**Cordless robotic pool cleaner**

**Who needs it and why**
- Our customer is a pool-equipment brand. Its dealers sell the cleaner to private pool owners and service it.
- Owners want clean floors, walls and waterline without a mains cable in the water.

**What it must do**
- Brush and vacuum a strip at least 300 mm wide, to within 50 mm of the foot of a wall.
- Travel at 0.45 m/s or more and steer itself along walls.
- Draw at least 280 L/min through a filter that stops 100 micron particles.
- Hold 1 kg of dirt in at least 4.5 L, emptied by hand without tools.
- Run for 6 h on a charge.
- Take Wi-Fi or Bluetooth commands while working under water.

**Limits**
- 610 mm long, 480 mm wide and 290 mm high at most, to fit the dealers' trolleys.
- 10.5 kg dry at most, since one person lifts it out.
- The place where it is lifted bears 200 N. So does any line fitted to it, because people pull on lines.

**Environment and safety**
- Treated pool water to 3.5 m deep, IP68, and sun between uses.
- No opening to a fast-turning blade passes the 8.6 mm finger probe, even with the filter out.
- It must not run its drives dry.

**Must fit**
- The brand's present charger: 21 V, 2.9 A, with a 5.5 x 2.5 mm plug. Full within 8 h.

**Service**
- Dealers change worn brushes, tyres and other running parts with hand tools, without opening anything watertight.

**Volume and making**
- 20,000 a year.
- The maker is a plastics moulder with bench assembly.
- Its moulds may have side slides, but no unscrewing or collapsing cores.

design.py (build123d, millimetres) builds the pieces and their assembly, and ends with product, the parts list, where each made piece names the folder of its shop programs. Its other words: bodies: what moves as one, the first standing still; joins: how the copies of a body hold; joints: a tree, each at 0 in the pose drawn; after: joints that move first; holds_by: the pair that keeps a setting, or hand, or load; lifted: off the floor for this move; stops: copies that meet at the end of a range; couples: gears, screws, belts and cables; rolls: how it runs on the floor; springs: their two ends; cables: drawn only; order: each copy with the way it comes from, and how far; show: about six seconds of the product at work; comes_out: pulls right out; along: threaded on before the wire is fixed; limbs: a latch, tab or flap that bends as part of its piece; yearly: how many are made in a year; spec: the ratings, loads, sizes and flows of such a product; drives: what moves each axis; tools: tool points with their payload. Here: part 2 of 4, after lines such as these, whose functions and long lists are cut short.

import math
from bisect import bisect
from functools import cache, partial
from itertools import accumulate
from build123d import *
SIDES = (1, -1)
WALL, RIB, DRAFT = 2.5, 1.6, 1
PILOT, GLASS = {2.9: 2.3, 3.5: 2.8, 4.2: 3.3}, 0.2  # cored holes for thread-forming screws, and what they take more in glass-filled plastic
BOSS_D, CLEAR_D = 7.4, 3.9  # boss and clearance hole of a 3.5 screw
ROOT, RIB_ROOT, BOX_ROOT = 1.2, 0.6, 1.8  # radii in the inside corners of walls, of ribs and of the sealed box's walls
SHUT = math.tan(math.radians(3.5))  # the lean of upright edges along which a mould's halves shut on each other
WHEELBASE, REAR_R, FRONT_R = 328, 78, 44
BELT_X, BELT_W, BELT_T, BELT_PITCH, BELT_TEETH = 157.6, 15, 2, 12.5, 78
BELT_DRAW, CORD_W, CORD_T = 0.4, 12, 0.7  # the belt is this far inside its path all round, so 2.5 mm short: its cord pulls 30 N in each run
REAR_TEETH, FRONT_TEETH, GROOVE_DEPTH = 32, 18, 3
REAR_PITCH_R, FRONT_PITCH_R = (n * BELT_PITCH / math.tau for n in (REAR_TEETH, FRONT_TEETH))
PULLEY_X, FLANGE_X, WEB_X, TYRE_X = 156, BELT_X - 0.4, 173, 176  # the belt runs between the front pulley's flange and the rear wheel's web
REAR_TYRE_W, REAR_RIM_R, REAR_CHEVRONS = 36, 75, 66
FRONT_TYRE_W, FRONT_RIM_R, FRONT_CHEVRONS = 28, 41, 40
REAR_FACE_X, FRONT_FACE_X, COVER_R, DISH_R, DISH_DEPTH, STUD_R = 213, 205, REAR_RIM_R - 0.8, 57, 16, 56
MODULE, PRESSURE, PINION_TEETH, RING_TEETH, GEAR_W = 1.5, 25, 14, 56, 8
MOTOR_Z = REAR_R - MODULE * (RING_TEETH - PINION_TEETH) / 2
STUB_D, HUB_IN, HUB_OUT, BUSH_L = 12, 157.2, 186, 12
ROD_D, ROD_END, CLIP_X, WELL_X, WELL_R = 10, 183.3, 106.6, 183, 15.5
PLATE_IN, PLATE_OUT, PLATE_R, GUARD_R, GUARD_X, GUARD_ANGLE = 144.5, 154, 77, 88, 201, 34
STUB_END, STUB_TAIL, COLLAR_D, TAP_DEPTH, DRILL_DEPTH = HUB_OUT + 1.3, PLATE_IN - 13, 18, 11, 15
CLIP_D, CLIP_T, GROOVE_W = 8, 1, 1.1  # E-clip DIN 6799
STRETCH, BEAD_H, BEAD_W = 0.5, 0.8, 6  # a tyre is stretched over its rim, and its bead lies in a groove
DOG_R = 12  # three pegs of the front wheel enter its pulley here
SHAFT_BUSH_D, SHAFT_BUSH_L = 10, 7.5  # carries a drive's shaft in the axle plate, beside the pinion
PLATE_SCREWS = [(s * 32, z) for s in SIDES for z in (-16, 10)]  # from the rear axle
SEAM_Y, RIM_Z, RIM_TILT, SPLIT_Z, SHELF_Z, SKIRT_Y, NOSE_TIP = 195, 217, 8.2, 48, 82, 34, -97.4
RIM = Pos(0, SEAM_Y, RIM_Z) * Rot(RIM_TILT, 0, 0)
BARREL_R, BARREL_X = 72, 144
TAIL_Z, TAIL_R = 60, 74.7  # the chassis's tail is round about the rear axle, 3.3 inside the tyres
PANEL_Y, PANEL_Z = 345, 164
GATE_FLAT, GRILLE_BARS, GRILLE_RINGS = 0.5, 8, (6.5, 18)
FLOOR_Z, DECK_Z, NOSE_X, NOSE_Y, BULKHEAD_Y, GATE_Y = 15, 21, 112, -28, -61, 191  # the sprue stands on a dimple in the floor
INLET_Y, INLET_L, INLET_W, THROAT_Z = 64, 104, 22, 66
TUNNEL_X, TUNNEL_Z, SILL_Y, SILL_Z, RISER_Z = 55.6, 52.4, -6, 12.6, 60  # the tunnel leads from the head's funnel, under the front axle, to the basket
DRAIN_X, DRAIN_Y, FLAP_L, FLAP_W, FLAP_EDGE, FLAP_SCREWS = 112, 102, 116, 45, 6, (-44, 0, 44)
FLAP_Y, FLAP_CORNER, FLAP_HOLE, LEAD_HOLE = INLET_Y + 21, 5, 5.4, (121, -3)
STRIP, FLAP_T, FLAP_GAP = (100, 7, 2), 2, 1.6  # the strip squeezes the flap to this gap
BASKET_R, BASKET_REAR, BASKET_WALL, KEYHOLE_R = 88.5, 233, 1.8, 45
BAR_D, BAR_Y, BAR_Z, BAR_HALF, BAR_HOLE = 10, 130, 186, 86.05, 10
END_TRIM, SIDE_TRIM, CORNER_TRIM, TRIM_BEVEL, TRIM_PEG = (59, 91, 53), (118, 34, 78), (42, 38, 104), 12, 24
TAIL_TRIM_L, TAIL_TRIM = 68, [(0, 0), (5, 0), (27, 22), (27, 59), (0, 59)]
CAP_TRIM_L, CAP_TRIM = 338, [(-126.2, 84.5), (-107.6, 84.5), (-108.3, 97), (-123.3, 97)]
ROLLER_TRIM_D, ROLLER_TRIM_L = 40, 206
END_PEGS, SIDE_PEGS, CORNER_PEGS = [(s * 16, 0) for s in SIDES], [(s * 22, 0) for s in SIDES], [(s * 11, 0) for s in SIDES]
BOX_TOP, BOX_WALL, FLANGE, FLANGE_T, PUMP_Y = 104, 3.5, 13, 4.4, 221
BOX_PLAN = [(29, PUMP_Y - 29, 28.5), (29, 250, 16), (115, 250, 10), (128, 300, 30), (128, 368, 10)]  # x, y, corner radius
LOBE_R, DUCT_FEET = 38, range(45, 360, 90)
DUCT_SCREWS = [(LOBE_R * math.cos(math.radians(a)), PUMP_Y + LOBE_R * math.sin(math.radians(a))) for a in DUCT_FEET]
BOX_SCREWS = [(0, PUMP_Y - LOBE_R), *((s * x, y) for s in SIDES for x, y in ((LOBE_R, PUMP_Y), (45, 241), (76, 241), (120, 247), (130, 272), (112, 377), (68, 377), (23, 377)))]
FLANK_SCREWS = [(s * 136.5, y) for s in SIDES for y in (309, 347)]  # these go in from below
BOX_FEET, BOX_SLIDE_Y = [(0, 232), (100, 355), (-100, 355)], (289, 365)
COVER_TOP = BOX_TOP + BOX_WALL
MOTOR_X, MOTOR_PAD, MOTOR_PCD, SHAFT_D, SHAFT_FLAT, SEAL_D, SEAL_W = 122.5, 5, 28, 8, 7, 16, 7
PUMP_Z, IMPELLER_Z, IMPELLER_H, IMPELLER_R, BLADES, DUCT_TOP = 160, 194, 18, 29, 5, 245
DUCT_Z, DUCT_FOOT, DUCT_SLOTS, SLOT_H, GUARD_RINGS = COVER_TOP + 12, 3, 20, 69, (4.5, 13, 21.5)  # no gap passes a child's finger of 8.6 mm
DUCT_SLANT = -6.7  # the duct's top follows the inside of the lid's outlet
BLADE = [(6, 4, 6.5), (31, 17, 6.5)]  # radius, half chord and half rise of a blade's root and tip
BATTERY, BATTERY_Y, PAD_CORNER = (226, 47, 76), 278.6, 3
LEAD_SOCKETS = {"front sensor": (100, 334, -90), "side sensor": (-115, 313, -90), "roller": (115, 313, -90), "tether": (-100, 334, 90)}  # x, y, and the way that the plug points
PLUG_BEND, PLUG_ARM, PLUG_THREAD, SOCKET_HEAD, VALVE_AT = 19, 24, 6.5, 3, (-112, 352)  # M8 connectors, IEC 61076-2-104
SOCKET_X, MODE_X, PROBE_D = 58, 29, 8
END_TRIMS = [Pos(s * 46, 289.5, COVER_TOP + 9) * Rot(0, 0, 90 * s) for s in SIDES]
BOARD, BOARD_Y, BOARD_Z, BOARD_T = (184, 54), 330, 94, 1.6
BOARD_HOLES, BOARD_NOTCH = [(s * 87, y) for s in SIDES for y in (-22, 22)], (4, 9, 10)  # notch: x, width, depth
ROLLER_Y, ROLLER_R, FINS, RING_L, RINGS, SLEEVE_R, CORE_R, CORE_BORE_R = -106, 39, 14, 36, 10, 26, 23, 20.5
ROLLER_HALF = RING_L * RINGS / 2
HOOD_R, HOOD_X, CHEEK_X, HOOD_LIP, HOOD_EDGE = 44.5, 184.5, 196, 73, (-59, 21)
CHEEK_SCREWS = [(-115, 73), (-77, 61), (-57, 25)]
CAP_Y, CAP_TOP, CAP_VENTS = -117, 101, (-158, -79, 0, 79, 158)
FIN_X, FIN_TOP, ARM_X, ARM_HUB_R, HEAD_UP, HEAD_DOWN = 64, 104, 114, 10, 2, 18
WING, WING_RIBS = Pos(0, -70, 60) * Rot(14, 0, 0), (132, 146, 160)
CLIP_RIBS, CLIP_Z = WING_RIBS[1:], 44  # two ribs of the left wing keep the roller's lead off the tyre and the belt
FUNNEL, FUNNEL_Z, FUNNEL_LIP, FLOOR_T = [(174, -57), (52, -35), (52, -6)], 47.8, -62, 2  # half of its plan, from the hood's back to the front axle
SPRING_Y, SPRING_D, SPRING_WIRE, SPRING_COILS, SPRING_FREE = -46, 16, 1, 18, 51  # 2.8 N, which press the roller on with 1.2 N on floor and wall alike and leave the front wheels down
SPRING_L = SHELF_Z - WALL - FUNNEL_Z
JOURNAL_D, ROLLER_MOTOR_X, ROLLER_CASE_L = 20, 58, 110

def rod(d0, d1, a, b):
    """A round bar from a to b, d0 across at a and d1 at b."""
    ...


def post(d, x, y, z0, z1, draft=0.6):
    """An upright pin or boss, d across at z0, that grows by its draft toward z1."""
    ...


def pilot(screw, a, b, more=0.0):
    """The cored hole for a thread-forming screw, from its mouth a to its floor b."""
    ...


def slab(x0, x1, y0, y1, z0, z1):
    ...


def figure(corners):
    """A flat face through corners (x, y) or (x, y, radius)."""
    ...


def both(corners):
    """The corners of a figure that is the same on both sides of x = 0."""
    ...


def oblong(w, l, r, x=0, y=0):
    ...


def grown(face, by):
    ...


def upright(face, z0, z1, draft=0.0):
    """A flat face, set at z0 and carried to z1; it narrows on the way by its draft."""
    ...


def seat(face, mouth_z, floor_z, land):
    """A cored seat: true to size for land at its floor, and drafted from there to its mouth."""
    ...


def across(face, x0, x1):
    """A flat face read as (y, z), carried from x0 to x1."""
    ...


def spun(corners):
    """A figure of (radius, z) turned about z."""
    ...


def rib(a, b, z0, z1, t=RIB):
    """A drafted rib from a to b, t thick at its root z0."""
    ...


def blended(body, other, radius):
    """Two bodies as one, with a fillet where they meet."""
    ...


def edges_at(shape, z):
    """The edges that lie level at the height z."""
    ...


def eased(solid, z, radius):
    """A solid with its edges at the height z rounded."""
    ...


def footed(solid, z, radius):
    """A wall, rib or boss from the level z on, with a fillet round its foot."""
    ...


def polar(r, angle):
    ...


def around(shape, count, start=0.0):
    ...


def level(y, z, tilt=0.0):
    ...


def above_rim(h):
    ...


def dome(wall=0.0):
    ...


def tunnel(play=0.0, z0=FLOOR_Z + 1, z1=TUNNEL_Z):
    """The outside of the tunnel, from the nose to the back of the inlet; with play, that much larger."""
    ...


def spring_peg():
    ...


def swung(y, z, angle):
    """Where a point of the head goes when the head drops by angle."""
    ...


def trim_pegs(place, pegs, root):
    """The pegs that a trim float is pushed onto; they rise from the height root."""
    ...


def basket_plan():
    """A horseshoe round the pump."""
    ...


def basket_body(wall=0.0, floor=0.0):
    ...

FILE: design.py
def basket_windows():
    """The openings behind which the mesh lies and the holes for the bar, by the way that their side cores draw."""
    rows = [(32, 76), (82, 126), (132, 174)]
    sides = {s: [slab(s * 56, s * 130, y, y + 36, *z) for y in (46, 88, 130, 172) for z in rows] + [rod(3.2, 3.2, (s * 56, BAR_Y, BAR_Z), (s * 130, BAR_Y, BAR_Z))] for s in SIDES}
    return {"+X": sides[1], "-X": sides[-1], "-Y": [slab(x, x + 31, -40, 42, max(z0, TUNNEL_Z + 9), z1) for x in (-52, -15.5, 21) for z0, z1 in rows],
            "+Y": [slab(x, x + 27, 168, 270, *z) for x in (-30, 3) for z in rows]}


def throat(wall=0.0):
    """The hump over the chassis's tunnel, and the stack on it that the flap closes; with a wall, the room under them."""
    stack = upright(oblong(INLET_L + 9.8 - 2 * wall, INLET_W + 9.8 - 2 * wall, 10 - wall, 0, INLET_Y), TUNNEL_Z - 1, THROAT_Z + wall, DRAFT)
    return stack + tunnel(0.7 + BASKET_WALL - wall, FLOOR_Z + 1, TUNNEL_Z + BASKET_WALL + 0.3 - wall)


def flap_boss(x, wall=0.0):
    """A hollow buttress behind the stack, for a screw of the flap; with a wall, the room in it."""
    if wall:
        return upright(oblong(7.8 - 2 * wall, 10 - 2 * wall, 3.2 - wall, x, FLAP_Y - 1.2), THROAT_Z - 7.7 - wall, DECK_Z - 1, -DRAFT)
    return upright(oblong(7.4, 12, 3, x, FLAP_Y - 2.4), THROAT_Z, DECK_Z + 1, -DRAFT)


def make_basket():
    with BuildPart() as basket:
        add(basket_body())
        add([above_rim(-3), basket_body(BASKET_WALL, BASKET_WALL), *(w for ws in basket_windows().values() for w in ws)], mode=Mode.SUBTRACT)
        add(throat() & basket_body(BASKET_WALL / 2))
        for x in FLAP_SCREWS:
            add(flap_boss(x))
            add([pilot(2.9, (x, FLAP_Y, THROAT_Z), (x, FLAP_Y, THROAT_Z - 7.5)), flap_boss(x, BASKET_WALL), upright(oblong(3.6, 2.4, 0.8, x, FLAP_Y - 4.1), THROAT_Z, THROAT_Z - 7.5, DRAFT)], mode=Mode.SUBTRACT)
        add(throat(BASKET_WALL), mode=Mode.SUBTRACT)
    return basket.part


def make_basket_bar():
    """The basket is lifted out by it."""
    with BuildPart() as bar:
        Cylinder(BAR_D / 2, 2 * BAR_HALF)
        add([rod(2.3, 2.3, (0, 0, s * BAR_HALF), (0, 0, s * (BAR_HALF - BAR_HOLE))) for s in SIDES], mode=Mode.SUBTRACT)
        add([rod(2.3, 0, (0, 0, s * (BAR_HALF - BAR_HOLE)), (0, 0, s * (BAR_HALF - BAR_HOLE - 0.7))) for s in SIDES], mode=Mode.SUBTRACT)
    return bar.part


def trim_section(size, bevel=0):
    """Width and height of a trim float; the bevel clears the rear shell."""
    _, width, high = size
    return figure([(-width / 2, 0), (width / 2, 0), (width / 2, high), (bevel - width / 2, high), *([(-width / 2, high - bevel)] if bevel else [])])


def trim_float(size, pegs, bevel=0):
    """A block of closed-cell PVC foam, which stays dry at the full depth"""
    with BuildPart() as block:
        with BuildSketch(Plane.YZ):
            add(trim_section(size, bevel))
        extrude(amount=size[0] / 2, both=True)
        add([Pos(x, y) * spun([(0, 0), (2, 0), (2, TRIM_PEG + 2), (0, TRIM_PEG + 3.2)]) for x, y in pegs], mode=Mode.SUBTRACT)
    return block.part


def make_end_trim():
    return trim_float(END_TRIM, END_PEGS, TRIM_BEVEL)


def make_side_trim():
    return trim_float(SIDE_TRIM, SIDE_PEGS)


def make_corner_trim():
    return trim_float(CORNER_TRIM, CORNER_PEGS)


def trim_strip(section, length):
    with BuildPart() as strip:
        with BuildSketch(Plane.YZ):
            add(figure(section))
        extrude(amount=length / 2, both=True)
    return strip.part


def make_tail_trim():
    return trim_strip(TAIL_TRIM, TAIL_TRIM_L)


def make_cap_trim():
    return trim_strip(CAP_TRIM, CAP_TRIM_L)


def make_roller_trim():
    """It fills the core beside the motor, squeezed between the keys, and is shut in by the cross pin and a bush."""
    with BuildPart() as plug:
        Cylinder(ROLLER_TRIM_D / 2, ROLLER_TRIM_L)
    return plug.part


def make_filter_mesh():
    with BuildPart() as mesh:
        add(basket_body(BASKET_WALL) & slab(-100, 100, -10, 250, 27, 178))
        add([basket_body(BASKET_WALL + 0.3), tunnel(BASKET_WALL + 1, FLOOR_Z, TUNNEL_Z + BASKET_WALL + 0.6)], mode=Mode.SUBTRACT)
    return mesh.part


def make_basket_lid():
    with BuildPart() as lid:
        add(basket_body() & above_rim(-3))
        add((basket_body(BASKET_WALL + 0.25) & above_rim(-7)) - upright(grown(basket_plan(), -BASKET_WALL - 2), 170, 230, 0.6) - above_rim(-2))
        add(above_rim(-0.6), mode=Mode.SUBTRACT)
        room = RIM * dome(WALL + 0.5) + (above_rim(-1) - above_rim(0.5))
        for a, b in (((0, 14), (0, 172)), ((-76, 105), (76, 105)), ((-60, 44), (-60, 212)), ((60, 44), (60, 212))):  # ribs to grip; the lid above keeps them down
            add(rib(a, b, 180, 245, 2.8) & room)
    return lid.part


def make_flap():
    """The screw line is its x axis; it reaches out along -y."""
    with BuildPart() as flap:
        with BuildSketch():
            with Locations((0, FLAP_EDGE - FLAP_W / 2)):
                RectangleRounded(FLAP_L, FLAP_W, FLAP_CORNER)
            with Locations(*((x, 0) for x in FLAP_SCREWS)):
                Circle(FLAP_HOLE / 2, mode=Mode.SUBTRACT)
        extrude(amount=FLAP_T)
    return flap.part


def make_flap_strip():
    """It clamps a flap; its collars pass the flap and bear on the screws' bosses."""
    length, width, t = STRIP
    with BuildPart() as strip:
        with BuildSketch(Plane.XY.offset(FLAP_GAP)):
            RectangleRounded(length, width, 2)
        extrude(amount=t, taper=DRAFT)
        add([post(FLAP_HOLE, x, 0, 0, FLAP_GAP) for x in FLAP_SCREWS])
        add([post(3.2, x, 0, FLAP_GAP + t, 0) for x in FLAP_SCREWS], mode=Mode.SUBTRACT)
    return strip.part


@cache
def box_plan(by=0.0):
    return grown(figure(both(BOX_PLAN)), by)


def motor_holes():
    return [polar(MOTOR_PCD / 2, a) for a in range(45, 360, 90)]


def seal_boss():
    """Stands round a motor's shaft; z = 0 is the motor's face."""
    return spun([(0, 0), (19, 0), (18.8, MOTOR_PAD), (10.1, MOTOR_PAD), (10, MOTOR_PAD + SEAL_W), (0, MOTOR_PAD + SEAL_W)])


def seal_bores(seals=1):
    end = MOTOR_PAD + seals * SEAL_W
    seat = spun([(0, -1), (6.05, -1), (6.05, MOTOR_PAD), (SEAL_D / 2, MOTOR_PAD), (SEAL_D / 2, end - 0.5), (SEAL_D / 2 + 0.5, end), (0, end)])
    return [seat, *(post(3.3, x, y, -1, MOTOR_PAD + 1, 0) for x, y in motor_holes())]


def outward(s, x, y, z):
    """A place on an axle: z points out of the side s, x points up."""
    return Location(Plane((s * x, y, z), x_dir=(0, 0, 1), z_dir=(s, 0, 0)))


def make_box():
    floor, under, (bl, bw, _) = DECK_Z + BOX_WALL, BOX_TOP - FLANGE_T, BATTERY
    with BuildPart() as box:
        add(eased(upright(box_plan(), BOX_TOP - 1, DECK_Z, DRAFT), DECK_Z, BOX_ROOT + BOX_WALL))
        add(upright(box_plan(FLANGE), BOX_TOP, under, DRAFT))
        fillet(box.edges(Select.NEW), BOX_ROOT)
        add([Solid.extrude(Plane.XZ.offset(-BOX_SLIDE_Y[0]) * figure([(s * 130, under), (s * 142, under), (s * 142, under + 0.13)]), (0, BOX_SLIDE_Y[1] - BOX_SLIDE_Y[0], 0))
             for s in SIDES], mode=Mode.SUBTRACT)  # draft under the flange, for the side cores
        add([outward(s, MOTOR_X, WHEELBASE, MOTOR_Z) * seal_boss() for s in SIDES])
        add([rod(8.6, 8, (s * 124, WHEELBASE + y, REAR_R + z), (s * (PLATE_IN + 1), WHEELBASE + y, REAR_R + z)) for s in SIDES for y, z in PLATE_SCREWS])
        fillet([e for e in box.edges(Select.NEW) if abs(e.center().X) > 125], ROOT)
        add(eased(upright(box_plan(-BOX_WALL), BOX_TOP, floor, DRAFT), floor, BOX_ROOT), mode=Mode.SUBTRACT)
        add(upright(box_plan(2.2), BOX_TOP, BOX_TOP - 2.3) - upright(box_plan(-1.7), BOX_TOP, BOX_TOP - 3), mode=Mode.SUBTRACT)  # groove for a 3 mm cord
        add([post(BOSS_D, x, y, BOX_TOP - 14, BOX_TOP - 4) for x, y in BOX_SCREWS])
        add([post(CLEAR_D, x, y, BOX_TOP - 5, BOX_TOP, 0) for x, y in FLANK_SCREWS], mode=Mode.SUBTRACT)
        add([rod(8.2, 7.6, (x, y, floor - 1), (x, y, DECK_Z + 15)) for x, y in BOX_FEET])
        add([rib((x, 254), (x, 364), floor - 1, floor + 3, 2.2) & slab(-200, 200, BATTERY_Y + bw / 2 + 0.1, 400, 0, 50) for x in (-70, -24, 24, 70)])
        for s in SIDES:
            add([rib((s * (MOTOR_X - 2), y), (s * (MOTOR_X + 3), y), floor - 1, MOTOR_Z + 13, 6) - slab(-MOTOR_X, MOTOR_X, 0, 400, 0, 99)
                 for y in (WHEELBASE + polar(MOTOR_PCD / 2, a)[1] for a in (45, -45))])  # the motor's seat
            add([rib((s * x, BATTERY_Y + bw / 2 + 0.1), (s * x, 308), floor - 1, floor + 45, 2.4) for x in (45, 90)])  # cradle of the battery
            add(rib((s * (bl / 2 + 0.1), BATTERY_Y), (s * 119.8, BATTERY_Y), floor - 1, floor + 45, 2.4))
            add([outward(s, MOTOR_X, WHEELBASE, MOTOR_Z) * b for b in seal_bores()], mode=Mode.SUBTRACT)
            add([pilot(3.5, (s * (PLATE_IN + 1), WHEELBASE + y, REAR_R + z), (s * 129, WHEELBASE + y, REAR_R + z), GLASS) for y, z in PLATE_SCREWS], mode=Mode.SUBTRACT)
        add([pilot(3.5, (x, y, BOX_TOP), (x, y, BOX_TOP - 14), GLASS) for x, y in BOX_SCREWS], mode=Mode.SUBTRACT)
        add([pilot(3.5, (x, y, DECK_Z), (x, y, DECK_Z + 12), GLASS) for x, y in BOX_FEET], mode=Mode.SUBTRACT)
    return box.part


def make_gasket():
    """A 3 mm cord, which the cover squeezes to the groove's 2.3. Its middle plane is z = 0."""
    with BuildPart() as gasket:
        with BuildSketch():
            add(box_plan(1.75))
            add(box_plan(-1.25), mode=Mode.SUBTRACT)
        extrude(amount=1.5, both=True)
        fillet(gasket.edges().group_by(Axis.Z)[0] + gasket.edges().group_by(Axis.Z)[-1], 1.3)
    return gasket.part


def cover_domes(wall=0.0):
    """The tower of the pump motor, and the console of the buttons, the lamp, the socket and the water probe."""
    tower = rod(53 - 2 * wall, 50.4 - 2 * wall, (0, PUMP_Y, BOX_TOP + 1 - wall), (0, PUMP_Y, PUMP_Z + (MOTOR_PAD if not wall else 0)))
    console = upright(oblong(162 - 2 * wall, 46 - 2 * wall, 14 - wall, 0, PANEL_Y - 1), BOX_TOP + 1 - wall, PANEL_Z - wall, DRAFT)
    return [tower, console]


def make_cover():
    tower, console = cover_domes(BOX_WALL)
    with BuildPart() as cover:
        add(upright(box_plan(FLANGE), BOX_TOP, COVER_TOP, DRAFT))
        add(cover_domes())
        fillet(cover.edges(Select.NEW), BOX_ROOT)
        add(post(20, 0, PUMP_Y, PUMP_Z + MOTOR_PAD + 2 * SEAL_W, PUMP_Z + 1))  # it takes two seals, with grease between them
        add([post(BOSS_D, x, y, DUCT_Z, COVER_TOP - 1) for x, y in DUCT_SCREWS])  # the duct comes off these and leaves the box shut
        add([rib((x, 252), (x, 323), COVER_TOP - 1, COVER_TOP + 9, 2.2) for x in (-66, -22, 22, 66)])
        add([Pos(s * MODE_X, PANEL_Y, PANEL_Z) * spun([(7.5, -1), (10.5, -1), (10, 1.4, 0.6), (8, 1.4, 0.6)]) for s in SIDES])  # raised rings round the mode button and the lamp
        add([post(BOSS_D, x, y, COVER_TOP + 9, COVER_TOP - 1) for x, y in FLANK_SCREWS] + [peg for place in END_TRIMS for peg in trim_pegs(place, END_PEGS, COVER_TOP - 1)])
        add([eased(tower, PUMP_Z, RIB_ROOT), eased(console, PANEL_Z - BOX_WALL, BOX_ROOT), *(pilot(3.5, (x, y, BOX_TOP), (x, y, COVER_TOP + 9), GLASS) for x, y in FLANK_SCREWS)], mode=Mode.SUBTRACT)
        add([post(6.4, x, BOARD_Y + y, BOARD_Z, BOX_TOP + 1) for x, y in BOARD_HOLES])
        room = cover_domes(BOX_WALL / 2)[1] + slab(-50, 50, 300, 360, BOARD_Z, BOX_TOP + 2)
        add([rib((s * 15, BOARD_Y - 15), (s * 15, BOARD_Y + 13), PANEL_Z - 2, BOARD_Z, 3) & room for s in SIDES])  # they back the board behind its plugs
        fillet(cover.edges(Select.NEW).filter_by_position(Axis.Z, COVER_TOP, PANEL_Z), RIB_ROOT)
        add([pilot(2.9, (x, BOARD_Y + y, BOARD_Z), (x, BOARD_Y + y, BOX_TOP), GLASS) for x, y in BOARD_HOLES], mode=Mode.SUBTRACT)
        add([Pos(0, PUMP_Y, PUMP_Z) * b for b in seal_bores(2)], mode=Mode.SUBTRACT)
        add([post(CLEAR_D, x, y, BOX_TOP - 1, COVER_TOP + 1, 0) for x, y in BOX_SCREWS], mode=Mode.SUBTRACT)
        add([pilot(3.5, (x, y, DUCT_Z), (x, y, COVER_TOP), GLASS) for x, y in DUCT_SCREWS], mode=Mode.SUBTRACT)
        add([post(12.2, *VALVE_AT, BOX_TOP - 1, COVER_TOP + 1, 0), *(post(10.2, x, y, BOX_TOP - 1, COVER_TOP + 1, 0) for x, y, _ in LEAD_SOCKETS.values())], mode=Mode.SUBTRACT)
        add([post(d, x, PANEL_Y, PANEL_Z - 5, PANEL_Z + 1, 0) for d, x in ((16.2, 0), (12.2, MODE_X), (12.2, -MODE_X), (12.2, SOCKET_X), (PROBE_D + 0.2, -SOCKET_X))], mode=Mode.SUBTRACT)
    return cover.part


def duct_windows():
    rows = ((-1, 7.6, 33.7), (SLOT_H, 6.2, 32.9))  # height, width, and how far out a slot reaches
    return around(Solid.make_loft([Pos(0, 0, z) * oblong(8, w, 0, r - 4, 0).outer_wire() for z, w, r in rows], True), DUCT_SLOTS)


def duct_tube(wall=0.0):
    return rod(66.8 - 2 * wall, 63.9 - 2 * wall, (0, 0, 0), (0, 0, DUCT_TOP - DUCT_Z + 5))


def make_duct():
    """It stands on z = 0. The water enters through the slots of its skirt, and leaves through the guard on top."""
    high = DUCT_TOP - DUCT_Z
    top = level(0, high, DUCT_SLANT)
    with BuildPart() as duct:
        add([duct_tube(), post(72.4, 0, 0, 0, DUCT_FOOT)])
        add([Rot(0, 0, a) * upright(oblong(10, 9, 3, LOBE_R - 0.5, 0), 0, DUCT_FOOT) for a in DUCT_FEET])
        add([duct_tube(WALL), *duct_windows()], mode=Mode.SUBTRACT)
        guard = around(rib((GUARD_RINGS[0], 0), (30.6, 0), high + 5, high - 11), GRILLE_BARS) + [spun([(k - 0.8, high + 5), (k - 0.6, high - 11), (k + 0.6, high - 11), (k + 0.8, high + 5)]) for k in GUARD_RINGS]
        add([bar - top * slab(-40, 40, -40, 40, -20, -6) for bar in guard])
        add(top * slab(-40, 40, -40, 40, 0, 20), mode=Mode.SUBTRACT)
        add([post(CLEAR_D, x, y - PUMP_Y, -1, 4, 0) for x, y in DUCT_SCREWS], mode=Mode.SUBTRACT)
    return duct.part


def flatted(play=0.0):
    """The section of a motor's shaft, with its flat toward +x."""
    return (Face(Wire.make_circle((SHAFT_D + play) / 2)) - oblong(10, 20, 0, SHAFT_FLAT - SHAFT_D / 2 + play / 2 + 5)).face()


def shaft_seat(z0, z1, tight=0.06, land=6):
    """The bore that is pressed onto a motor's shaft, which enters at z0. Its flat bears over the whole length; the round is drafted but for a land."""
    bore = seat(Face(Wire.make_circle((SHAFT_D - tight) / 2)), z0, z1, land) - slab(SHAFT_FLAT - (SHAFT_D + tight) / 2, 9, -9, 9, z0, z1)
    return bore + upright(flatted(1.2), z0, z0 + 0.6, 40)


def make_impeller():
    """It turns anticlockwise as seen from above, so that its drag tightens its screw."""
    mid = IMPELLER_H / 2
    sections = [Plane.YZ.offset(r) * figure([(-c, mid + rise - 0.5), (0, mid - t), (c, mid - rise - 0.5), (c, mid - rise + 0.5), (0, mid + t), (-c, mid + rise + 0.5)]).outer_wire()
                for (r, c, rise), t in zip(BLADE, (2.4, 1))]
    with BuildPart() as impeller:
        add(around(Solid.make_loft(sections, True) & post(2 * IMPELLER_R, 0, 0, 0, IMPELLER_H, 0), BLADES))
        add(spun([(0, 0), (7.4, 0), (7.6, mid), (7.4, IMPELLER_H), (0, IMPELLER_H)]))
        add(seat(flatted(0.1), 0, IMPELLER_H, 2) + upright(flatted(1.2), 0, 0.6, 40), mode=Mode.SUBTRACT)
        add(slab(SHAFT_FLAT - SHAFT_D / 2 + 0.05, 5, -3.5, 3.5, IMPELLER_H - 6, IMPELLER_H))  # the shaft's flat bears on this land
    return impeller.part


def make_battery_pad():
    with BuildPart() as pad:
        with BuildSketch():
            RectangleRounded(70, 30, PAD_CORNER)
        extrude(amount=5)
    return pad.part


def make_main_board():
    with BuildPart() as board:
        with BuildSketch():
            RectangleRounded(*BOARD, 3)
            with Locations(*BOARD_HOLES):
                Circle(1.6, mode=Mode.SUBTRACT)
            with Locations((BOARD_NOTCH[0], -BOARD[1] / 2)):  # the pump's lead passes here
                Rectangle(BOARD_NOTCH[1], 2 * BOARD_NOTCH[2], mode=Mode.SUBTRACT)
        extrude(amount=BOARD_T)
    return board.part


def make_port_cap():
    """Pushed over the head of the charging socket; the tab on top is for the fingers."""
    with BuildPart() as cap:
        add(spun([(7.1, 0), (10, 0), (9.6, 8, 2), (0, 8), (0, 5.5), (7.1, 5.5)]))
        add(upright(oblong(5, 17, 2), 7, 15, 3))
    return cap.part


# Tracks. Round pieces are built about z, which points outward; z is measured from the robot's middle.

def involute(teeth, tip, root, thin):
    """The outline of a gear with a tooth on +x; tip and root in modules from the pitch circle, thin: taken off each tooth."""
    pitch, angle = MODULE * teeth / 2, math.radians(PRESSURE)
    base, top, low = pitch * math.cos(angle), pitch + tip * MODULE, pitch - root * MODULE
    roll = lambda r: math.tan(a := math.acos(min(base / r, 1))) - a
    half = lambda r: math.degrees((math.pi * MODULE / 2 - thin) / (2 * pitch) + roll(pitch) - roll(r))
    radii, edges = (max(base, low), (max(base, low) + top) / 2, top), []
    for k in range(teeth):
        a, step = 360 * k / teeth, 360 / teeth
        up, down = ([polar(r, a + s * half(r)) for r in radii] for s in (-1, 1))
        edges += [Edge.make_three_point_arc(*up), Edge.make_line(up[2], down[2]), Edge.make_three_point_arc(*down[::-1])]
        gap = [down[0], *([polar(low, a + half(base)), polar(low, a + step - half(base))] if low < base else []), polar(radii[0], a + step - half(radii[0]))]
        edges += [Edge.make_line(p, q) for p, q in zip(gap, gap[1:])]
    return Face(Wire(edges))


def pulley_grooves(pitch_r, teeth, z0, z1):
    """Grooves for the belt's teeth; they widen toward z1 for draft."""
    r, lean = pitch_r - BELT_T / 2, abs(z1 - z0) * math.tan(math.radians(0.6))
    ends = [Pos(0, 0, z) * figure([(r - GROOVE_DEPTH - k, -2.7 - k), (r + 2, -4 - k), (r + 2, 4 + k), (r - GROOVE_DEPTH - k, 2.7 + k)]).outer_wire() for z, k in ((z0, 0), (z1, lean))]
    return around(Solid.make_loft(ends, True), teeth)


def bead(rim, z, play=0.0):
    """The ring inside a tyre whose middle plane is at z; with play, the rim's groove for it. Two gaps in it key the tyre to the rim."""
    half = BEAD_W / 2 + play
    ring = spun([(rim - BEAD_H, z - half + 1), (rim + 0.3, z - half), (rim + 0.3, z + half), (rim - BEAD_H, z + half - 1)])
    return [ring & slab(s * (4 - play), s * 99, -99, 99, z - 9, z + 9) for s in SIDES]

def make_rear_wheel():
    r, web = REAR_PITCH_R - BELT_T / 2, WEB_X + WALL
    drum, ring, rim_end, boss_end = r - GROOVE_DEPTH - 1.6, MODULE * RING_TEETH / 2 + 4, REAR_FACE_X - 4, REAR_FACE_X - 9
    with BuildPart() as wheel:
        add(spun([(drum - 2, WEB_X), (drum - 0.1, WEB_X, ROOT), (drum + 0.1, PULLEY_X), (r - 0.2, PULLEY_X), (r, WEB_X), (r, WEB_X + 1), (drum - 2, WEB_X + 1)]))
        add(pulley_grooves(REAR_PITCH_R, REAR_TEETH, WEB_X, PULLEY_X), mode=Mode.SUBTRACT)
        add(spun([(7, WEB_X), (REAR_RIM_R + 1.2, WEB_X), (REAR_RIM_R + 1.2, web), (REAR_RIM_R + 0.15, web), (REAR_RIM_R - 0.2, rim_end - 0.6), (REAR_RIM_R - 0.8, rim_end),
                  (REAR_RIM_R - 2.3, rim_end), (REAR_RIM_R - 2.8, web, ROOT), (9.9, web, ROOT), (9.6, HUB_OUT), (7.5, HUB_OUT), (7, HUB_OUT - 0.5)]))
        add(bead(REAR_RIM_R, TYRE_X + REAR_TYRE_W / 2, 0.2), mode=Mode.SUBTRACT)
        add(spun([(0, WEB_X - GEAR_W), (ring, WEB_X - GEAR_W), (ring + 0.15, WEB_X, ROOT), (ring + 2, WEB_X), (ring + 2, WEB_X + 1), (ring - 2, WEB_X + 1), (ring - 2, WEB_X), (0, WEB_X)]))
        with BuildSketch(Plane.XY.offset(WEB_X - GEAR_W)):  # ring gear
            add(involute(RING_TEETH, 1.25, 0.9, -0.15))
        extrude(amount=GEAR_W, mode=Mode.SUBTRACT)
        add(spun([(7, HUB_IN + 0.5), (7.5, HUB_IN), (9.6, HUB_IN), (9.9, WEB_X, ROOT), (12, WEB_X), (12, WEB_X + 1), (7, WEB_X + 1)]))
        add(around(rib((9, 0), (REAR_RIM_R - 1.5, 0), web - 1, HUB_OUT - 1), 6))
        add(around(post(BOSS_D, STUD_R, 0, boss_end, web - 1), 3, 60))
        add(around(pilot(3.5, (STUD_R, 0, boss_end), (STUD_R, 0, web + 2)), 3, 60), mode=Mode.SUBTRACT)
        add(around(post(16, 27, 0, WEB_X - 1, web + 1, 0), 6, 30) + around(post(7, 66.5, 0, WEB_X - 1, web + 1, 0), 6, 30), mode=Mode.SUBTRACT)  # drains
    return wheel.part


def wheel_dish(wall=0.0):
    """All that lies outside the rear cover's face, with its dish; with a wall, outside its inner face."""
    face, r = REAR_FACE_X - wall, DISH_R + wall / 2
    corners = [(r, face), (90, face), (90, face + 20), (0, face + 20), (0, face - DISH_DEPTH)]
    outline = Wire([Edge.make_tangent_arc(corners[-1], (1, 0), corners[0]), *(Edge.make_line(p, q) for p, q in zip(corners, corners[1:]))])
    return Solid.revolve(Plane.XZ * Face(outline), 360, Axis.Z)


def make_wheel_cover():
    edge, floor = COVER_R, REAR_FACE_X - 9
    with BuildPart() as cover:
        add(wheel_dish(WALL) & spun([(0, 180), (edge, 180), (edge, REAR_FACE_X - 1.2), (edge - 1.5, REAR_FACE_X), (0, REAR_FACE_X)]))
        add(wheel_dish(), mode=Mode.SUBTRACT)
        add(spun([(edge - 3.9, floor + 2), (edge - 2.1, floor + 2), (edge - 1.8, REAR_FACE_X - 2), (edge - 4.1, REAR_FACE_X - 2)]))  # pilot in the wheel's rim
        add(around(post(12, STUD_R, 0, floor, REAR_FACE_X - 1.5, 3), 6))
        add(around(post(8.4, STUD_R, 0, floor + 2.5, REAR_FACE_X + 1, 3), 6), mode=Mode.SUBTRACT)
        add(around(rod(6, 5.4, (STUD_R, 0, floor + 2), (STUD_R, 0, REAR_FACE_X - 1.5)), 3))  # three seats hold a stud, three a screw
        add(around(post(CLEAR_D, STUD_R, 0, floor - 1, floor + 3, 0), 3, 60) + [post(7, 0, 0, 185, REAR_FACE_X, 0)], mode=Mode.SUBTRACT)
        add(slab(edge - GATE_FLAT, edge + 1, -20, 20, floor, REAR_FACE_X), mode=Mode.SUBTRACT)  # a flat keeps the gate's vestige off the tyre
    return cover.part


def tyre(outer, rim, width, count):
    """Chevron tread; its middle plane is z = 0."""
    half, slant, groove, depth = width / 2, width / 5, 2.4, 1.4
    mirrored = lambda corners: [*corners, *((r, -z, *k) for r, z, *k in corners[::-1])]
    line = [(slant * 0.2, -half - 1), (slant * 0.5, -half * 0.45), (-slant * 0.5, 0), (slant * 0.5, half * 0.45), (slant * 0.2, half + 1)]
    chevron = across(figure([(y - groove / 2, z) for y, z in line] + [(y + groove / 2, z) for y, z in line[::-1]]), outer - 6, outer + 1)
    tread = Solid.extrude(Plane.XZ.offset(-9) * figure(mirrored([(outer + 1, half + 1), (rim + 0.4, half + 1), (outer - depth - 0.3, half - 2.6), (outer - depth, 3)])), (0, -18, 0))
    with BuildPart() as band:
        add([spun([(rim - STRETCH, -half), (outer - 0.5, -half, 2.4), (outer, 0, 150), (outer - 0.5, half, 2.4), (rim - STRETCH, half)]), *bead(rim - STRETCH, 0)])
        add(around(chevron & tread, count, math.degrees(slant / 2 / outer) + 180 / count), mode=Mode.SUBTRACT)
    return band.part


def make_rear_tyre():
    return tyre(REAR_R, REAR_RIM_R, REAR_TYRE_W, REAR_CHEVRONS)


def make_front_tyre():
    return tyre(FRONT_R, FRONT_RIM_R, FRONT_TYRE_W, FRONT_CHEVRONS)


def make_pinion():
    # It runs inside the rear wheel's pulley
    top = WEB_X - 0.5
    with BuildPart() as pinion:
        with BuildSketch(Plane.XY.offset(top - GEAR_W)):
            add(involute(PINION_TEETH, 1, 1.25, 0.15))
        extrude(amount=GEAR_W)
        add(post(13.6, 0, 0, PULLEY_X, top - GEAR_W))
        add([shaft_seat(PULLEY_X, top, land=GEAR_W), spun([(5.5, top), (7.1, top), (7, top - 5.5), (5.6, top - 5.5)])], mode=Mode.SUBTRACT)
    return pinion.part


def plate_wall():
    """Meets the barrel's end and, below it, the chassis, so that the pump draws no water past the rear axle."""
    low, dip, web, deep = SPLIT_Z - REAR_R - 2.3, MOTOR_Z - REAR_R - 10.5, PLATE_OUT - WALL, 141.2

    def outline(inset, z):
        feet = [(2, BARREL_R - inset, z), (TAIL_Z - REAR_R, BARREL_R + 0.5 - inset, z), (low + inset, BARREL_R - 3.5 - inset, z), (low + inset, 14 - inset, z), (dip + inset, 12 - inset, z)]
        corners = [*feet, *((x, -y, z) for x, y, _ in feet[::-1])]
        return Wire([Edge.make_three_point_arc(corners[-1], (BARREL_R - inset, 0, z), corners[0]), *(Edge.make_line(p, q) for p, q in zip(corners, corners[1:]))])
    outer, inner = (Solid.make_loft([outline(root, web), outline(tip, deep)], True) for root, tip in ((-0.1, 0.1), (2.1, 1.9)))
    return outer - inner - upright((oblong(198, 198, 0) - oblong(40, 132, 0, low - 17.8)).face(), deep - 1, BARREL_X + 0.2)


def shaft_bush_seat(floor):
    r = SHAFT_BUSH_D / 2
    return spun([(0, floor - 1), (r, floor - 1), (r, PLATE_OUT - 0.5), (r + 0.5, PLATE_OUT), (0, PLATE_OUT)])


def make_axle_plate():
    """Closes the barrel, and carries the rear axle and the wheel's guard."""
    low, web, bush_end = FLOOR_Z + 1 - REAR_R, PLATE_OUT - WALL, PLATE_OUT + 1 - SHAFT_BUSH_L
    with BuildSketch() as outline:
        Circle(PLATE_R)
        add(figure([(0, 0), polar(120, -GUARD_ANGLE - 3), polar(120, GUARD_ANGLE + 3)]) & Face(Wire.make_circle(GUARD_R)))
        add(oblong(40, 200, 0, low - 20, 0), mode=Mode.SUBTRACT)
    half = GUARD_R * math.sin(math.radians(GUARD_ANGLE))
    reach = across(figure(both([(half + 1, web), (half - 1, GUARD_X, 7)])), 40, 100)
    with BuildPart() as plate:
        add(upright(outline.face(), web, PLATE_OUT))
        add(footed(plate_wall(), web, 1))
        add(spun([(PLATE_R - 2.3, PLATE_IN), (PLATE_R - 0.2, PLATE_IN), (PLATE_R, web), (PLATE_R, web + 1), (PLATE_R - 4, web + 1), (PLATE_R - 4, web), (PLATE_R - 2.5, web, 0.8)]) & slab(low, 100, -100, 100, 0, 200))
        fillet(edges_at(plate.part, web).filter_by(GeomType.CIRCLE).filter_by(lambda e: abs(e.radius - PLATE_R) < 0.01 and e.center().X > PLATE_R - 1), ROOT)
        add(spun([(GUARD_R - 7, web), (GUARD_R, web), (GUARD_R - 0.6, GUARD_X, 1.2), (GUARD_R - 3.6, GUARD_X, 1.2), (GUARD_R - 4.2, PLATE_OUT, ROOT), (GUARD_R - 7, PLATE_OUT)]) & reach)
        add([footed(post(15, 0, 0, PLATE_IN, web), web, ROOT), footed(post(SHAFT_BUSH_D + 4, MOTOR_Z - REAR_R, 0, bush_end, web), web, RIB_ROOT), *(footed(post(12.4, z, y, PLATE_IN, web), web, ROOT) for y, z in PLATE_SCREWS)])
        add([footed(rib(polar(7, a), polar(PLATE_R - 1.5, a), web + 1, PLATE_IN + 1.5, 2), web, RIB_ROOT) for a in (0, 40, 145, 215, 320)])
        add([footed(rib((z / 5, y / 5), (z, y), web + 1, PLATE_IN + 1.5, 2), web, RIB_ROOT) for y, z in PLATE_SCREWS])
        add([post(8.1, 0, 0, PLATE_IN - 1, PLATE_OUT + 1, 0), Pos(MOTOR_Z - REAR_R, 0) * shaft_bush_seat(bush_end)], mode=Mode.SUBTRACT)
        for y, z in PLATE_SCREWS:  # a socket for the box's boss, the screw's hole and the seat of its head
            add([rod(8.6, 8.2, (z, y, PLATE_IN), (z, y, PLATE_IN + 1)), post(CLEAR_D, z, y, PLATE_IN, PLATE_OUT, 0), post(7.6, z, y, PLATE_IN + 4, PLATE_OUT + 1)], mode=Mode.SUBTRACT)
    return plate.part


def tapped_end(z, way):
    """An M5 hole into the end at z; way points out of it."""
    return spun([(r, z - way * d) for r, d in ((0, 0), (2.5, 0), (2.5, TAP_DEPTH), (2.1, TAP_DEPTH), (2.1, DRILL_DEPTH), (0, DRILL_DEPTH + 1.26))])


def make_rear_axle():
    r = STUB_D / 2 - 0.02
    with BuildPart() as axle:
        add(spun([(0, STUB_TAIL), (3.2, STUB_TAIL), (4, STUB_TAIL + 0.8), (4, PLATE_OUT), (COLLAR_D / 2, PLATE_OUT), (COLLAR_D / 2, PULLEY_X), (r, PULLEY_X), (r, STUB_END - 0.5), (r - 0.5, STUB_END), (0, STUB_END)]))
        add(tapped_end(STUB_END, 1), mode=Mode.SUBTRACT)
    return axle.part


def make_front_axle():
    r = ROD_D / 2
    with BuildPart() as axle:
        add(spun([(0, -ROD_END), (r - 0.5, -ROD_END), (r, 0.5 - ROD_END), (r, ROD_END - 0.5), (r - 0.5, ROD_END), (0, ROD_END)]))
        for s in SIDES:
            add([tapped_end(s * ROD_END, s), post(12, 0, 0, s * CLIP_X, s * (CLIP_X - GROOVE_W), 0) - post(CLIP_D, 0, 0, -200, 200, 0)], mode=Mode.SUBTRACT)
    return axle.part


def make_front_pulley():
    r, bore, end = FRONT_PITCH_R - BELT_T / 2, ROD_D / 2 + 0.1, ARM_X + 10
    drum = r - GROOVE_DEPTH - 1.6
    with BuildPart() as pulley:
        add(spun([(drum + 0.1, FLANGE_X), (r, FLANGE_X), (r - 0.2, WEB_X + 2), (drum - 0.2, WEB_X + 2)]))
        add(pulley_grooves(FRONT_PITCH_R, FRONT_TEETH, FLANGE_X, WEB_X + 2), mode=Mode.SUBTRACT)
        add(spun([(drum + 0.1, FLANGE_X), (drum + 0.1, FLANGE_X - WALL), (r + 4, FLANGE_X - WALL), (r + 4, FLANGE_X - 0.8), (r + 1, FLANGE_X)]))
        add(spun([(bore + 0.9, end), (7.7, end), (8.3, WEB_X - 0.5), (drum + 0.5, WEB_X - 0.5), (drum + 0.5, WEB_X + 2), (bore + 0.4, WEB_X + 2), (bore + 0.14, WEB_X + 1.6), (bore, FLANGE_X + 5), (bore, FLANGE_X + 2), (bore + 0.3, FLANGE_X)]))
        add(around(post(3.92, DOG_R, 0, WEB_X - 2, WEB_X + 3, 0), 3) + around(post(8, 22, 0, WEB_X - 2, WEB_X + 3, 0), 6), mode=Mode.SUBTRACT)
    return pulley.part


def make_front_wheel():
    r, face, bore = FRONT_RIM_R, FRONT_FACE_X, ROD_D / 2 + 0.1
    with BuildPart() as wheel:
        add(spun([(bore + 0.4, WEB_X + 2), (8, WEB_X + 2), (8.1, WELL_X - WALL, ROOT), (WELL_R + 2.3, WELL_X - WALL, ROOT + WALL), (WELL_R + 2.7, face - WALL, ROOT), (r - 2.6, face - WALL - 0.6, ROOT), (r - 2.2, TYRE_X), (r - 0.6, TYRE_X), (r - 0.1, TYRE_X + 0.6),
                  (r + 0.2, face - 2.4), (r - 0.4, face - 1), (r - 5, face - 0.2), (r - 6, face - 0.8), (26, face, 40), (WELL_R + 0.2, face, 1), (WELL_R, WELL_X + 11), (WELL_R, WELL_X + 8), (WELL_R - 0.2, WELL_X, ROOT), (bore, WELL_X), (bore, WEB_X + 2.4)]))
        add(bead(r, TYRE_X + FRONT_TYRE_W / 2, 0.2), mode=Mode.SUBTRACT)
        add(around(rod(4, 4, (DOG_R, 0, WELL_X - WALL + 0.5), (DOG_R, 0, WEB_X - 1)), 3))
        add(around(rib((WELL_R + 1.5, 0), (r - 1.5, 0), face - 2, WELL_X + 2), 6, 30))
    return wheel.part


def make_hub_cap():
    """A soft plug over the axle's screw."""
    r, top = WELL_R + 0.45, WELL_X + 11
    with BuildPart() as cap:
        add(spun([(r - 3.2, WELL_X), (r - 2, WELL_X), (r - 0.7, top - 3.4), (r, top - 2.8), (r, top), (r - 1, top), (8, top - 3, 14), (1.5, top - 3.6), (1.5, top - 5.4), (8.4, top - 4.8, 14), (r - 2.3, top - 2.4)]))
    return cap.part


TRACK = Vector(WHEELBASE, REAR_R - FRONT_R)
WRAP = math.acos((FRONT_PITCH_R - REAR_PITCH_R) / TRACK.length)  # from the line of centres to where the belt leaves a pulley
RUN, RISE = TRACK.length * math.sin(WRAP), math.atan2(TRACK.Y, TRACK.X)
BELT_LENGTH = 2 * RUN + 2 * WRAP * REAR_PITCH_R + 2 * (math.pi - WRAP) * FRONT_PITCH_R


def on_belt(s, out=0.0):
    """The point s along the belt from the back of the rear pulley, over the top, and out from its middle; and the angle that it faces."""
    def at(centre, r, a, on=0.0):
        return centre + Vector(math.cos(a), math.sin(a)) * (r + out) + Vector(-math.sin(a), math.cos(a)) * on, math.degrees(a)
    s = (s + (WRAP - RISE) * REAR_PITCH_R) % BELT_LENGTH
    rear, front = 2 * WRAP * REAR_PITCH_R, 2 * (math.pi - WRAP) * FRONT_PITCH_R
    if s <= rear:
        return at(TRACK, REAR_PITCH_R, RISE - WRAP + s / REAR_PITCH_R)
    if s <= rear + RUN:
        return at(TRACK, REAR_PITCH_R, RISE + WRAP, s - rear)
    if s <= rear + RUN + front:
        return at(Vector(), FRONT_PITCH_R, RISE + WRAP + (s - rear - RUN) / FRONT_PITCH_R)
    return at(Vector(), FRONT_PITCH_R, RISE - WRAP, s - rear - RUN - front)


def belt_line(out):
    """The belt's path, out from its middle, about the front axle."""
    point = lambda centre, r, a: centre + Vector(math.cos(RISE + a), math.sin(RISE + a)) * (r + out)
    rear = [point(TRACK, REAR_PITCH_R, a) for a in (-WRAP, 0, WRAP)]
    front = [point(Vector(), FRONT_PITCH_R, a) for a in (WRAP, math.pi, -WRAP)]
    return Face(Wire([Edge.make_three_point_arc(*rear), Edge.make_line(rear[2], front[0]), Edge.make_three_point_arc(*front), Edge.make_line(front[2], rear[0])]))


def belt_band(t):
    return (belt_line(t / 2 - BELT_DRAW) - belt_line(-t / 2 - BELT_DRAW)).face()


def make_belt_cord():
    """Twelve turns of cord, wound on the mould's core; drawn as one band"""
    with BuildPart() as cord:
        with BuildSketch(Plane.XY.offset((BELT_W - CORD_W) / 2)):
            add(belt_band(CORD_T))
        extrude(amount=CORD_W)
    return cord.part


def make_belt():
    places = [Pos(p) * Rot(0, 0, a) for p, a in (on_belt(k * BELT_LENGTH / BELT_TEETH / 2, -BELT_DRAW) for k in range(2 * BELT_TEETH))]
    tooth, grip = figure([(-0.5, -2.8), (-0.5, 2.8), (-3.4, 2), (-3.4, -2)]), figure([(0.5, -2.8), (5, -4), (5, 4), (0.5, 2.8)])
    nose = figure([(-1.2, -1), (0.05 - CORD_T / 2, -0.6), (0.05 - CORD_T / 2, 0.6), (-1.2, 1)])  # the cord lies on a ridge of the mould between each two teeth
    with BuildPart() as belt:
        with BuildSketch():
            add(belt_band(BELT_T))
            add([place * tooth for place in places[::2]] + [place * grip for place in places[::4]])
            add([place * nose for place in places[1::2]], mode=Mode.SUBTRACT)
        extrude(amount=BELT_W)
        add(make_belt_cord(), mode=Mode.SUBTRACT)
    return belt.part


# Brush head

def cheek_outline(by=0.0):
    crown = Vector(ROLLER_Y, ROLLER_R) + Vector(*polar(HOOD_R / math.cos(math.radians(46)), 66))
    return grown(figure([(-131, 76.9, 6), (crown.X, crown.Y, HOOD_R), (-57.5, 35.8, 20), (-46.5, 19.5, 4.2), (-131, 12.5, 26)]), by)


def arch(wall=0.0, x=HOOD_X):
    """The hood's body; with a wall, the room of the roller."""
    y, z, r, (ey, ez) = ROLLER_Y, ROLLER_R, HOOD_R - wall, HOOD_EDGE
    top = [Vector(y, z) + Vector(*polar(r, a)) for a in (122.5 + 6 * wall, 70, 7)]
    low = ez - 4 * wall
    corners = [top[2], Vector(ey - wall - 0.12 - 0.1 * wall, ez + 8), Vector(ey - wall, low), Vector(top[0].X - 1 - 3 * wall, low), top[0]]
    return across(Face(Wire([Edge.make_three_point_arc(*top), *(Edge.make_line(p, q) for p, q in zip(corners, corners[1:]))])), -x, x)


def funnel_back(x):
    (x0, y0), (x1, y1), _ = FUNNEL
    return y0 + (y1 - y0) * (x - x0) / (x1 - x0)


def funnel(wall=0.0):
    """It gathers what the roller throws up the squeegee, and ends in the chassis's tunnel, against the front axle."""
    _, (x1, y1), (_, y2) = FUNNEL
    x = ARM_X + 1 + 3 * wall
    plan = figure(both([(x, -75), (x, funnel_back(x) - wall * 0.9), (x1 - wall, y1 - wall * 0.75, ROOT + wall), (x1 - wall, 0)]))
    body = upright(plan, HOOD_EDGE[1] - wall / 4, FUNNEL_Z - wall, DRAFT)
    if wall == WALL:
        return eased(body, FUNNEL_Z - wall, ROOT)
    return body - across(figure([(y2, FUNNEL_Z), (y2 + FUNNEL_Z * SHUT, 0), (9, 0), (9, FUNNEL_Z)]), -x, x)


def wing_end(z):
    """The outer side of a wing's root."""
    return FUNNEL[0][0] + (61 - z) * SHUT


def wing_root(s, wall=0.0):
    """The end of the funnel, under a wing. Its back is drafted for the core, its sides for the cavity."""
    rows = ((HOOD_EDGE[1] - wall / 4, 0.5, 0), (70, 0, -0.5 if wall else 0.5))  # height, flare, lean
    ends = []
    for z, flare, lean in rows:
        x0, x1 = ARM_X + 0.3 - flare + wall, wing_end(z) - wall
        ends.append(Wire.make_polygon([(s * x0, -80, z), (s * x1, -80, z), *((s * x, funnel_back(x) - wall * 0.9 + lean, z) for x in (x1, x0))]))
    root = (Solid.make_loft(ends, True) - WING * slab(-200, 200, -50, 50, -wall - 0.2, 30)).solid()
    return root.fillet(ROOT, [e for e in root.edges() if e.center().Z > FRONT_R - 9 and e.center().Y > -79]) if wall == WALL else root


def wing_tail(z):
    """The back of a wing and of the web under it."""
    return (72 - z) * SHUT - 14.5, z


def lead_clip(x):
    """A slot in a wing's rib, between a finger and the funnel's back: the roller's lead is pressed up into it."""
    y = funnel_back(x)
    return across(figure([(y - 2, CLIP_Z - 5), (y + 3.9, CLIP_Z - 5), (y + 3.7, CLIP_Z + 2, 1.6), (y - 2, CLIP_Z + 2)]), x - RIB, x + RIB)


def arm_side():
    """An arm of the head, seen from the side. Its heel meets the chassis when the head has dropped."""
    heel = [swung(y, FRONT_R + ARM_HUB_R, -HEAD_DOWN) for y in (26, 0)]
    return figure([(-60, 34), (0, 34), (heel[0][0] - 2, 37), *heel, wing_tail(54), wing_tail(72), (-60, 61)])


def make_hood():
    fin_rear = BULKHEAD_Y + 0.08 - (FIN_TOP - 9 - FRONT_R) * math.sin(math.radians(HEAD_UP))
    end_wall = cheek_outline(-0.8) - figure([(-140, HOOD_LIP), (-124, HOOD_LIP), (-120, 66), (-92, 62), (-80, 53), (-66, 18), (-66, 0), (-140, 0)])
    fin = figure([(-103, 80), (-102.5, FIN_TOP - 4, 2), (-76, FIN_TOP + 0.5, 16), (fin_rear, FIN_TOP - 7, 3), (fin_rear + 0.9, 43), (-70, 43)])
    wing = ((ARM_X + 1, 0), (ARM_X + 60, 0), (ARM_X + 60, 9, 3), (ARM_X + 15, 56.5, 6), (ARM_X + 1, 56.5))
    between = upright(oblong(2 * HOOD_X - 3.4, 400, 0), 15, 85, 0.6)  # the end walls
    room = (arch(WALL, 190) & between).solid()
    room = room.fillet(ROOT, [e for e in room.edges() if abs(e.center().X) > ARM_X and e.center().Y > ROLLER_Y - 9 and e.center().Z > HOOD_EDGE[1] - 5])
    with BuildPart() as hood:
        add(arch())
        add([WING * upright(figure([(s * x, y, *r) for x, y, *r in wing]), -WALL, 0) for s in SIDES])
        fillet(hood.edges(Select.NEW).group_by(Axis.Z)[-1], ROOT)
        add(funnel())
        fillet(hood.edges(Select.NEW).group_by(Axis.Z)[-1], ROOT)
        add([across(fin, s * (FIN_X - 4), s * (FIN_X + 4)) & blended(arch(), rib((s * FIN_X, -110), (s * FIN_X, -50), 40, 110, 5.2), 1) for s in SIDES])
        add([wing_root(s) for s in SIDES])
        fillet(hood.edges(Select.NEW).group_by(SortBy.LENGTH)[-1], ROOT)
        add(Pos(0, SPRING_Y, FUNNEL_Z) * spring_peg())
        for s in SIDES:
            ribs = [rib((s * x, funnel_back(x) - 1), (s * x, funnel_back(x) + 6), 70, 40) & WING * slab(-200, 200, -50, 50, -50, -1) for x in WING_RIBS]
            add([piece - [lead_clip(x) for x in CLIP_RIBS] for piece in ribs])
            x = s * (ARM_X + 2.2)
            web = Solid.extrude(Pos(0, 0, 30) * oblong(4.2, 57, 0, x - s * 0.3, -41.5), (s * 0.5, 0, 46))  # it leans: its inside is drafted for the cavity, its outside for the core
            cove = (WING * footed(WING.inverse() * web, -WALL, ROOT)) & slab(x, s * HOOD_X, -50, 0, 55, 80)
            blade = web.fuse(cove, *(rib((x, -14.6), (x, 40), FRONT_R, z, 4.4) for z in (30, 55)))
            add(across(arm_side(), s * (ARM_X - 1), s * (ARM_X + 7)) & blade)
            add(rod(2 * ARM_HUB_R - 3, 2 * ARM_HUB_R - 3, (s * (ARM_X - 1.4), 0, FRONT_R), (s * (ARM_X + 9.6), 0, FRONT_R)))
        add([arch(WALL, 190), funnel(WALL), *(wing_root(s, WALL) for s in SIDES), slab(-200, 200, -150, -120, 0, HOOD_LIP)], mode=Mode.SUBTRACT)
        add([post(3, x, ROLLER_Y - 2, HOOD_LIP, CAP_TOP - 10, 0) for x in CAP_VENTS], mode=Mode.SUBTRACT)  # the arch's air leaves through the cap
        for s in SIDES:
            add(across(end_wall.face(), s * (HOOD_X - 3), s * HOOD_X) - between)
            add((across(end_wall.face(), s * (HOOD_X - 5), s * (HOOD_X - 1)) & arch(WALL / 2)) - room - slab(-200, 200, -150, 0, 0, HOOD_EDGE[1]))
            add([rod(6.4, 6.1, (s * (HOOD_X - 1), y, z), (s * (CHEEK_X - 4.4), y, z)) for y, z in CHEEK_SCREWS])
            add([pilot(2.9, (s * (CHEEK_X - 4.4), y, z), (s * (HOOD_X - 1), y, z)) for y, z in CHEEK_SCREWS], mode=Mode.SUBTRACT)
            add(rod(ROD_D + 0.25, ROD_D + 0.25, (s * (ARM_X - 2), 0, FRONT_R), (s * (ARM_X + 11), 0, FRONT_R)), mode=Mode.SUBTRACT)
    return hood.part


def floor_side(t):
    """The funnel's floor from the side, t thick. Its tail curves about the front axle, and so stays close to the chassis's sill as the head swings."""
    r, under = FRONT_R - FLOOR_Z - 0.6, HOOD_EDGE[1] - FLOOR_T
    low, high = ([Vector(y, FRONT_R - math.sqrt((r - k) ** 2 - y * y)) for y in (-math.sqrt((r - k) ** 2 - (FRONT_R - under - k) ** 2), SILL_Y, -1)] for k in (0, t))
    corners = [high[0], Vector(FUNNEL_LIP, under + t), Vector(FUNNEL_LIP, under), low[0]]
    return Face(Wire([Edge.make_three_point_arc(*low), Edge.make_line(low[2], high[2]), Edge.make_three_point_arc(*high[::-1]), *(Edge.make_line(p, q) for p, q in zip(corners, corners[1:]))]))


def make_hood_floor():
    """Welded under the funnel; the squeegee is glued under its front edge."""
    (x0, y0), (x1, y1), _ = FUNNEL
    with BuildPart() as floor:
        add(across(floor_side(FLOOR_T), -HOOD_X, HOOD_X))
        add(upright(figure(both([(HOOD_X - WALL, FUNNEL_LIP), (HOOD_X - WALL, y0, 1), (x0, y0), (x1, y1), (x1, 0)])), 0, FRONT_R), mode=Mode.INTERSECT)
        add([rib(*((s * x, funnel_back(x) - WALL - 0.6) for x in (x0 - 6, x1 + 4)), HOOD_EDGE[1], HOOD_EDGE[1] + 1.2, 1.2) for s in SIDES])  # these locate it inside the funnel's walls
    return floor.part


def make_head_spring():
    with BuildPart() as spring:
        with BuildSketch():
            Circle(SPRING_D / 2)
            Circle(SPRING_D / 2 - SPRING_WIRE, mode=Mode.SUBTRACT)
        extrude(amount=SPRING_L)
    return spring.part


@cache
def cap_body(wall=0.0):
    rows = [(70 - wall, 371, 27, CAP_Y + 0.6), (CAP_TOP - wall, 351, 19, CAP_Y + 2.5)]  # height, length, width, middle
    solid = Solid.make_loft([Pos(0, 0, z) * oblong(l - 2 * wall, w - 2 * wall, 7.5 - wall, 0, y).outer_wire() for z, l, w, y in rows], True)
    return solid.fillet(5 - wall, solid.faces().sort_by(Axis.Z)[-1].edges())


def cap_drains():
    return [slab(x0, x1, -135, -124, 70, 79.2) for x0, x1 in ((-156, -76), (-56, 56), (76, 156))]


def make_hood_cap():
    with BuildPart() as cap:
        add(cap_body())
        add([cap_body(2), arch(0, CHEEK_X)], mode=Mode.SUBTRACT)
        add(cap_drains(), mode=Mode.SUBTRACT)
        add([post(3, x, CAP_Y + 2.5, CAP_TOP - 4, CAP_TOP + 1, 0) for x in CAP_VENTS], mode=Mode.SUBTRACT)
    return cap.part


def lead_notch():
    return upright(oblong(16, 7.4, 0, -60, 43.5), HOOD_X - 1, CHEEK_X - WALL - 1.5, 3.5)


def cheek(motor):
    """Built about z, which points to the robot's left, with the robot's y and z as x and y."""
    inner, axis = CHEEK_X - WALL, (ROLLER_Y, ROLLER_R)
    with BuildPart() as dish:
        add(upright(cheek_outline(), HOOD_X, CHEEK_X, DRAFT))
        fillet(dish.faces().sort_by(Axis.Z)[-1].edges(), 2.5)
        add(eased(upright(cheek_outline(-2), HOOD_X, inner, DRAFT), inner, ROOT), mode=Mode.SUBTRACT)
        add([post(8.6, y, z, CHEEK_X - 4.4, inner + 0.5) & upright(cheek_outline(-1), HOOD_X, CHEEK_X) for y, z in CHEEK_SCREWS])
        add([post(6.8, y, z, HOOD_X, CHEEK_X - 4.4, 0) for y, z in CHEEK_SCREWS], mode=Mode.SUBTRACT)
        add([h for y, z in CHEEK_SCREWS for h in (post(3.2, y, z, HOOD_X, CHEEK_X, 0), post(6, y, z, CHEEK_X - 2.6, CHEEK_X + 1))], mode=Mode.SUBTRACT)
        if motor:  # a socket with two flats holds the motor's tail; its lead leaves through the notches
            add(post(JOURNAL_D + 4.6, *axis, ROLLER_HALF + 1.6, inner + 0.5))
            fillet(dish.edges(Select.NEW), ROOT)
            tail = Pos(*axis) * (Face(Wire.make_circle(JOURNAL_D / 2 - 0.04)) & oblong(30, 16, 0)).face()
            add([eased(seat(tail, HOOD_X, inner, 1.6 + RIB_ROOT).solid(), inner, RIB_ROOT), post(JOURNAL_D + 0.3, *axis, HOOD_X, ROLLER_HALF)], mode=Mode.SUBTRACT)
            add([eased(upright(oblong(16, 6.6, 0, ROLLER_Y + 8, ROLLER_R), ROLLER_HALF, inner, 2), inner, RIB_ROOT), lead_notch()], mode=Mode.SUBTRACT)
        else:  # the roller's idle end runs on this spigot
            add(Pos(*axis) * spun([(8, ROLLER_HALF - 7.4), (9.5, ROLLER_HALF - 7.4), (JOURNAL_D / 2 - 0.12, ROLLER_HALF - 6.7), (JOURNAL_D / 2, ROLLER_HALF + 1.6), (11, ROLLER_HALF + 1.6), (11.2, inner + 0.5), (7.7, inner + 0.5)]))
            fillet(dish.edges(Select.NEW), RIB_ROOT)
    return dish.part


def make_left_cheek():
    return cheek(True)


def make_right_cheek():
    with BuildPart() as other:
        add(mirror(cheek(False), Plane.XY, mode=Mode.PRIVATE))
    return other.part


def squeegee_section():
    """A tab under the funnel's floor, and the blade that ramps up to that floor from 5 mm over the ground."""
    y, z = FUNNEL_LIP, HOOD_EDGE[1] - FLOOR_T
    return figure([(y, z), (y + 7, z), (y + 7, z - 2), (y - 1, z - 2), (y - 18, 5), (y - 18.7, 6.2), (y, z + FLOOR_T)])


def make_squeegee():
    with BuildPart() as blade:
        with BuildSketch(Plane.YZ):
            add(squeegee_section())
        extrude(amount=ROLLER_HALF, both=True)
    return blade.part


def keyed(r, key, play=0.0):
    """A circle with a key on either side: outward if key is positive, else cut in."""
    keys = [oblong(2 * abs(key) + play, 4 + play, 0, s * r, 0) for s in SIDES]
    disc = Face(Wire.make_circle(r))
    return (disc.fuse(*keys) if key > 0 else disc.cut(*keys)).clean().face()


def core_section():
    return (keyed(CORE_R, 1.4) - Rot(0, 0, 90) * keyed(CORE_BORE_R, -1.5)).face()
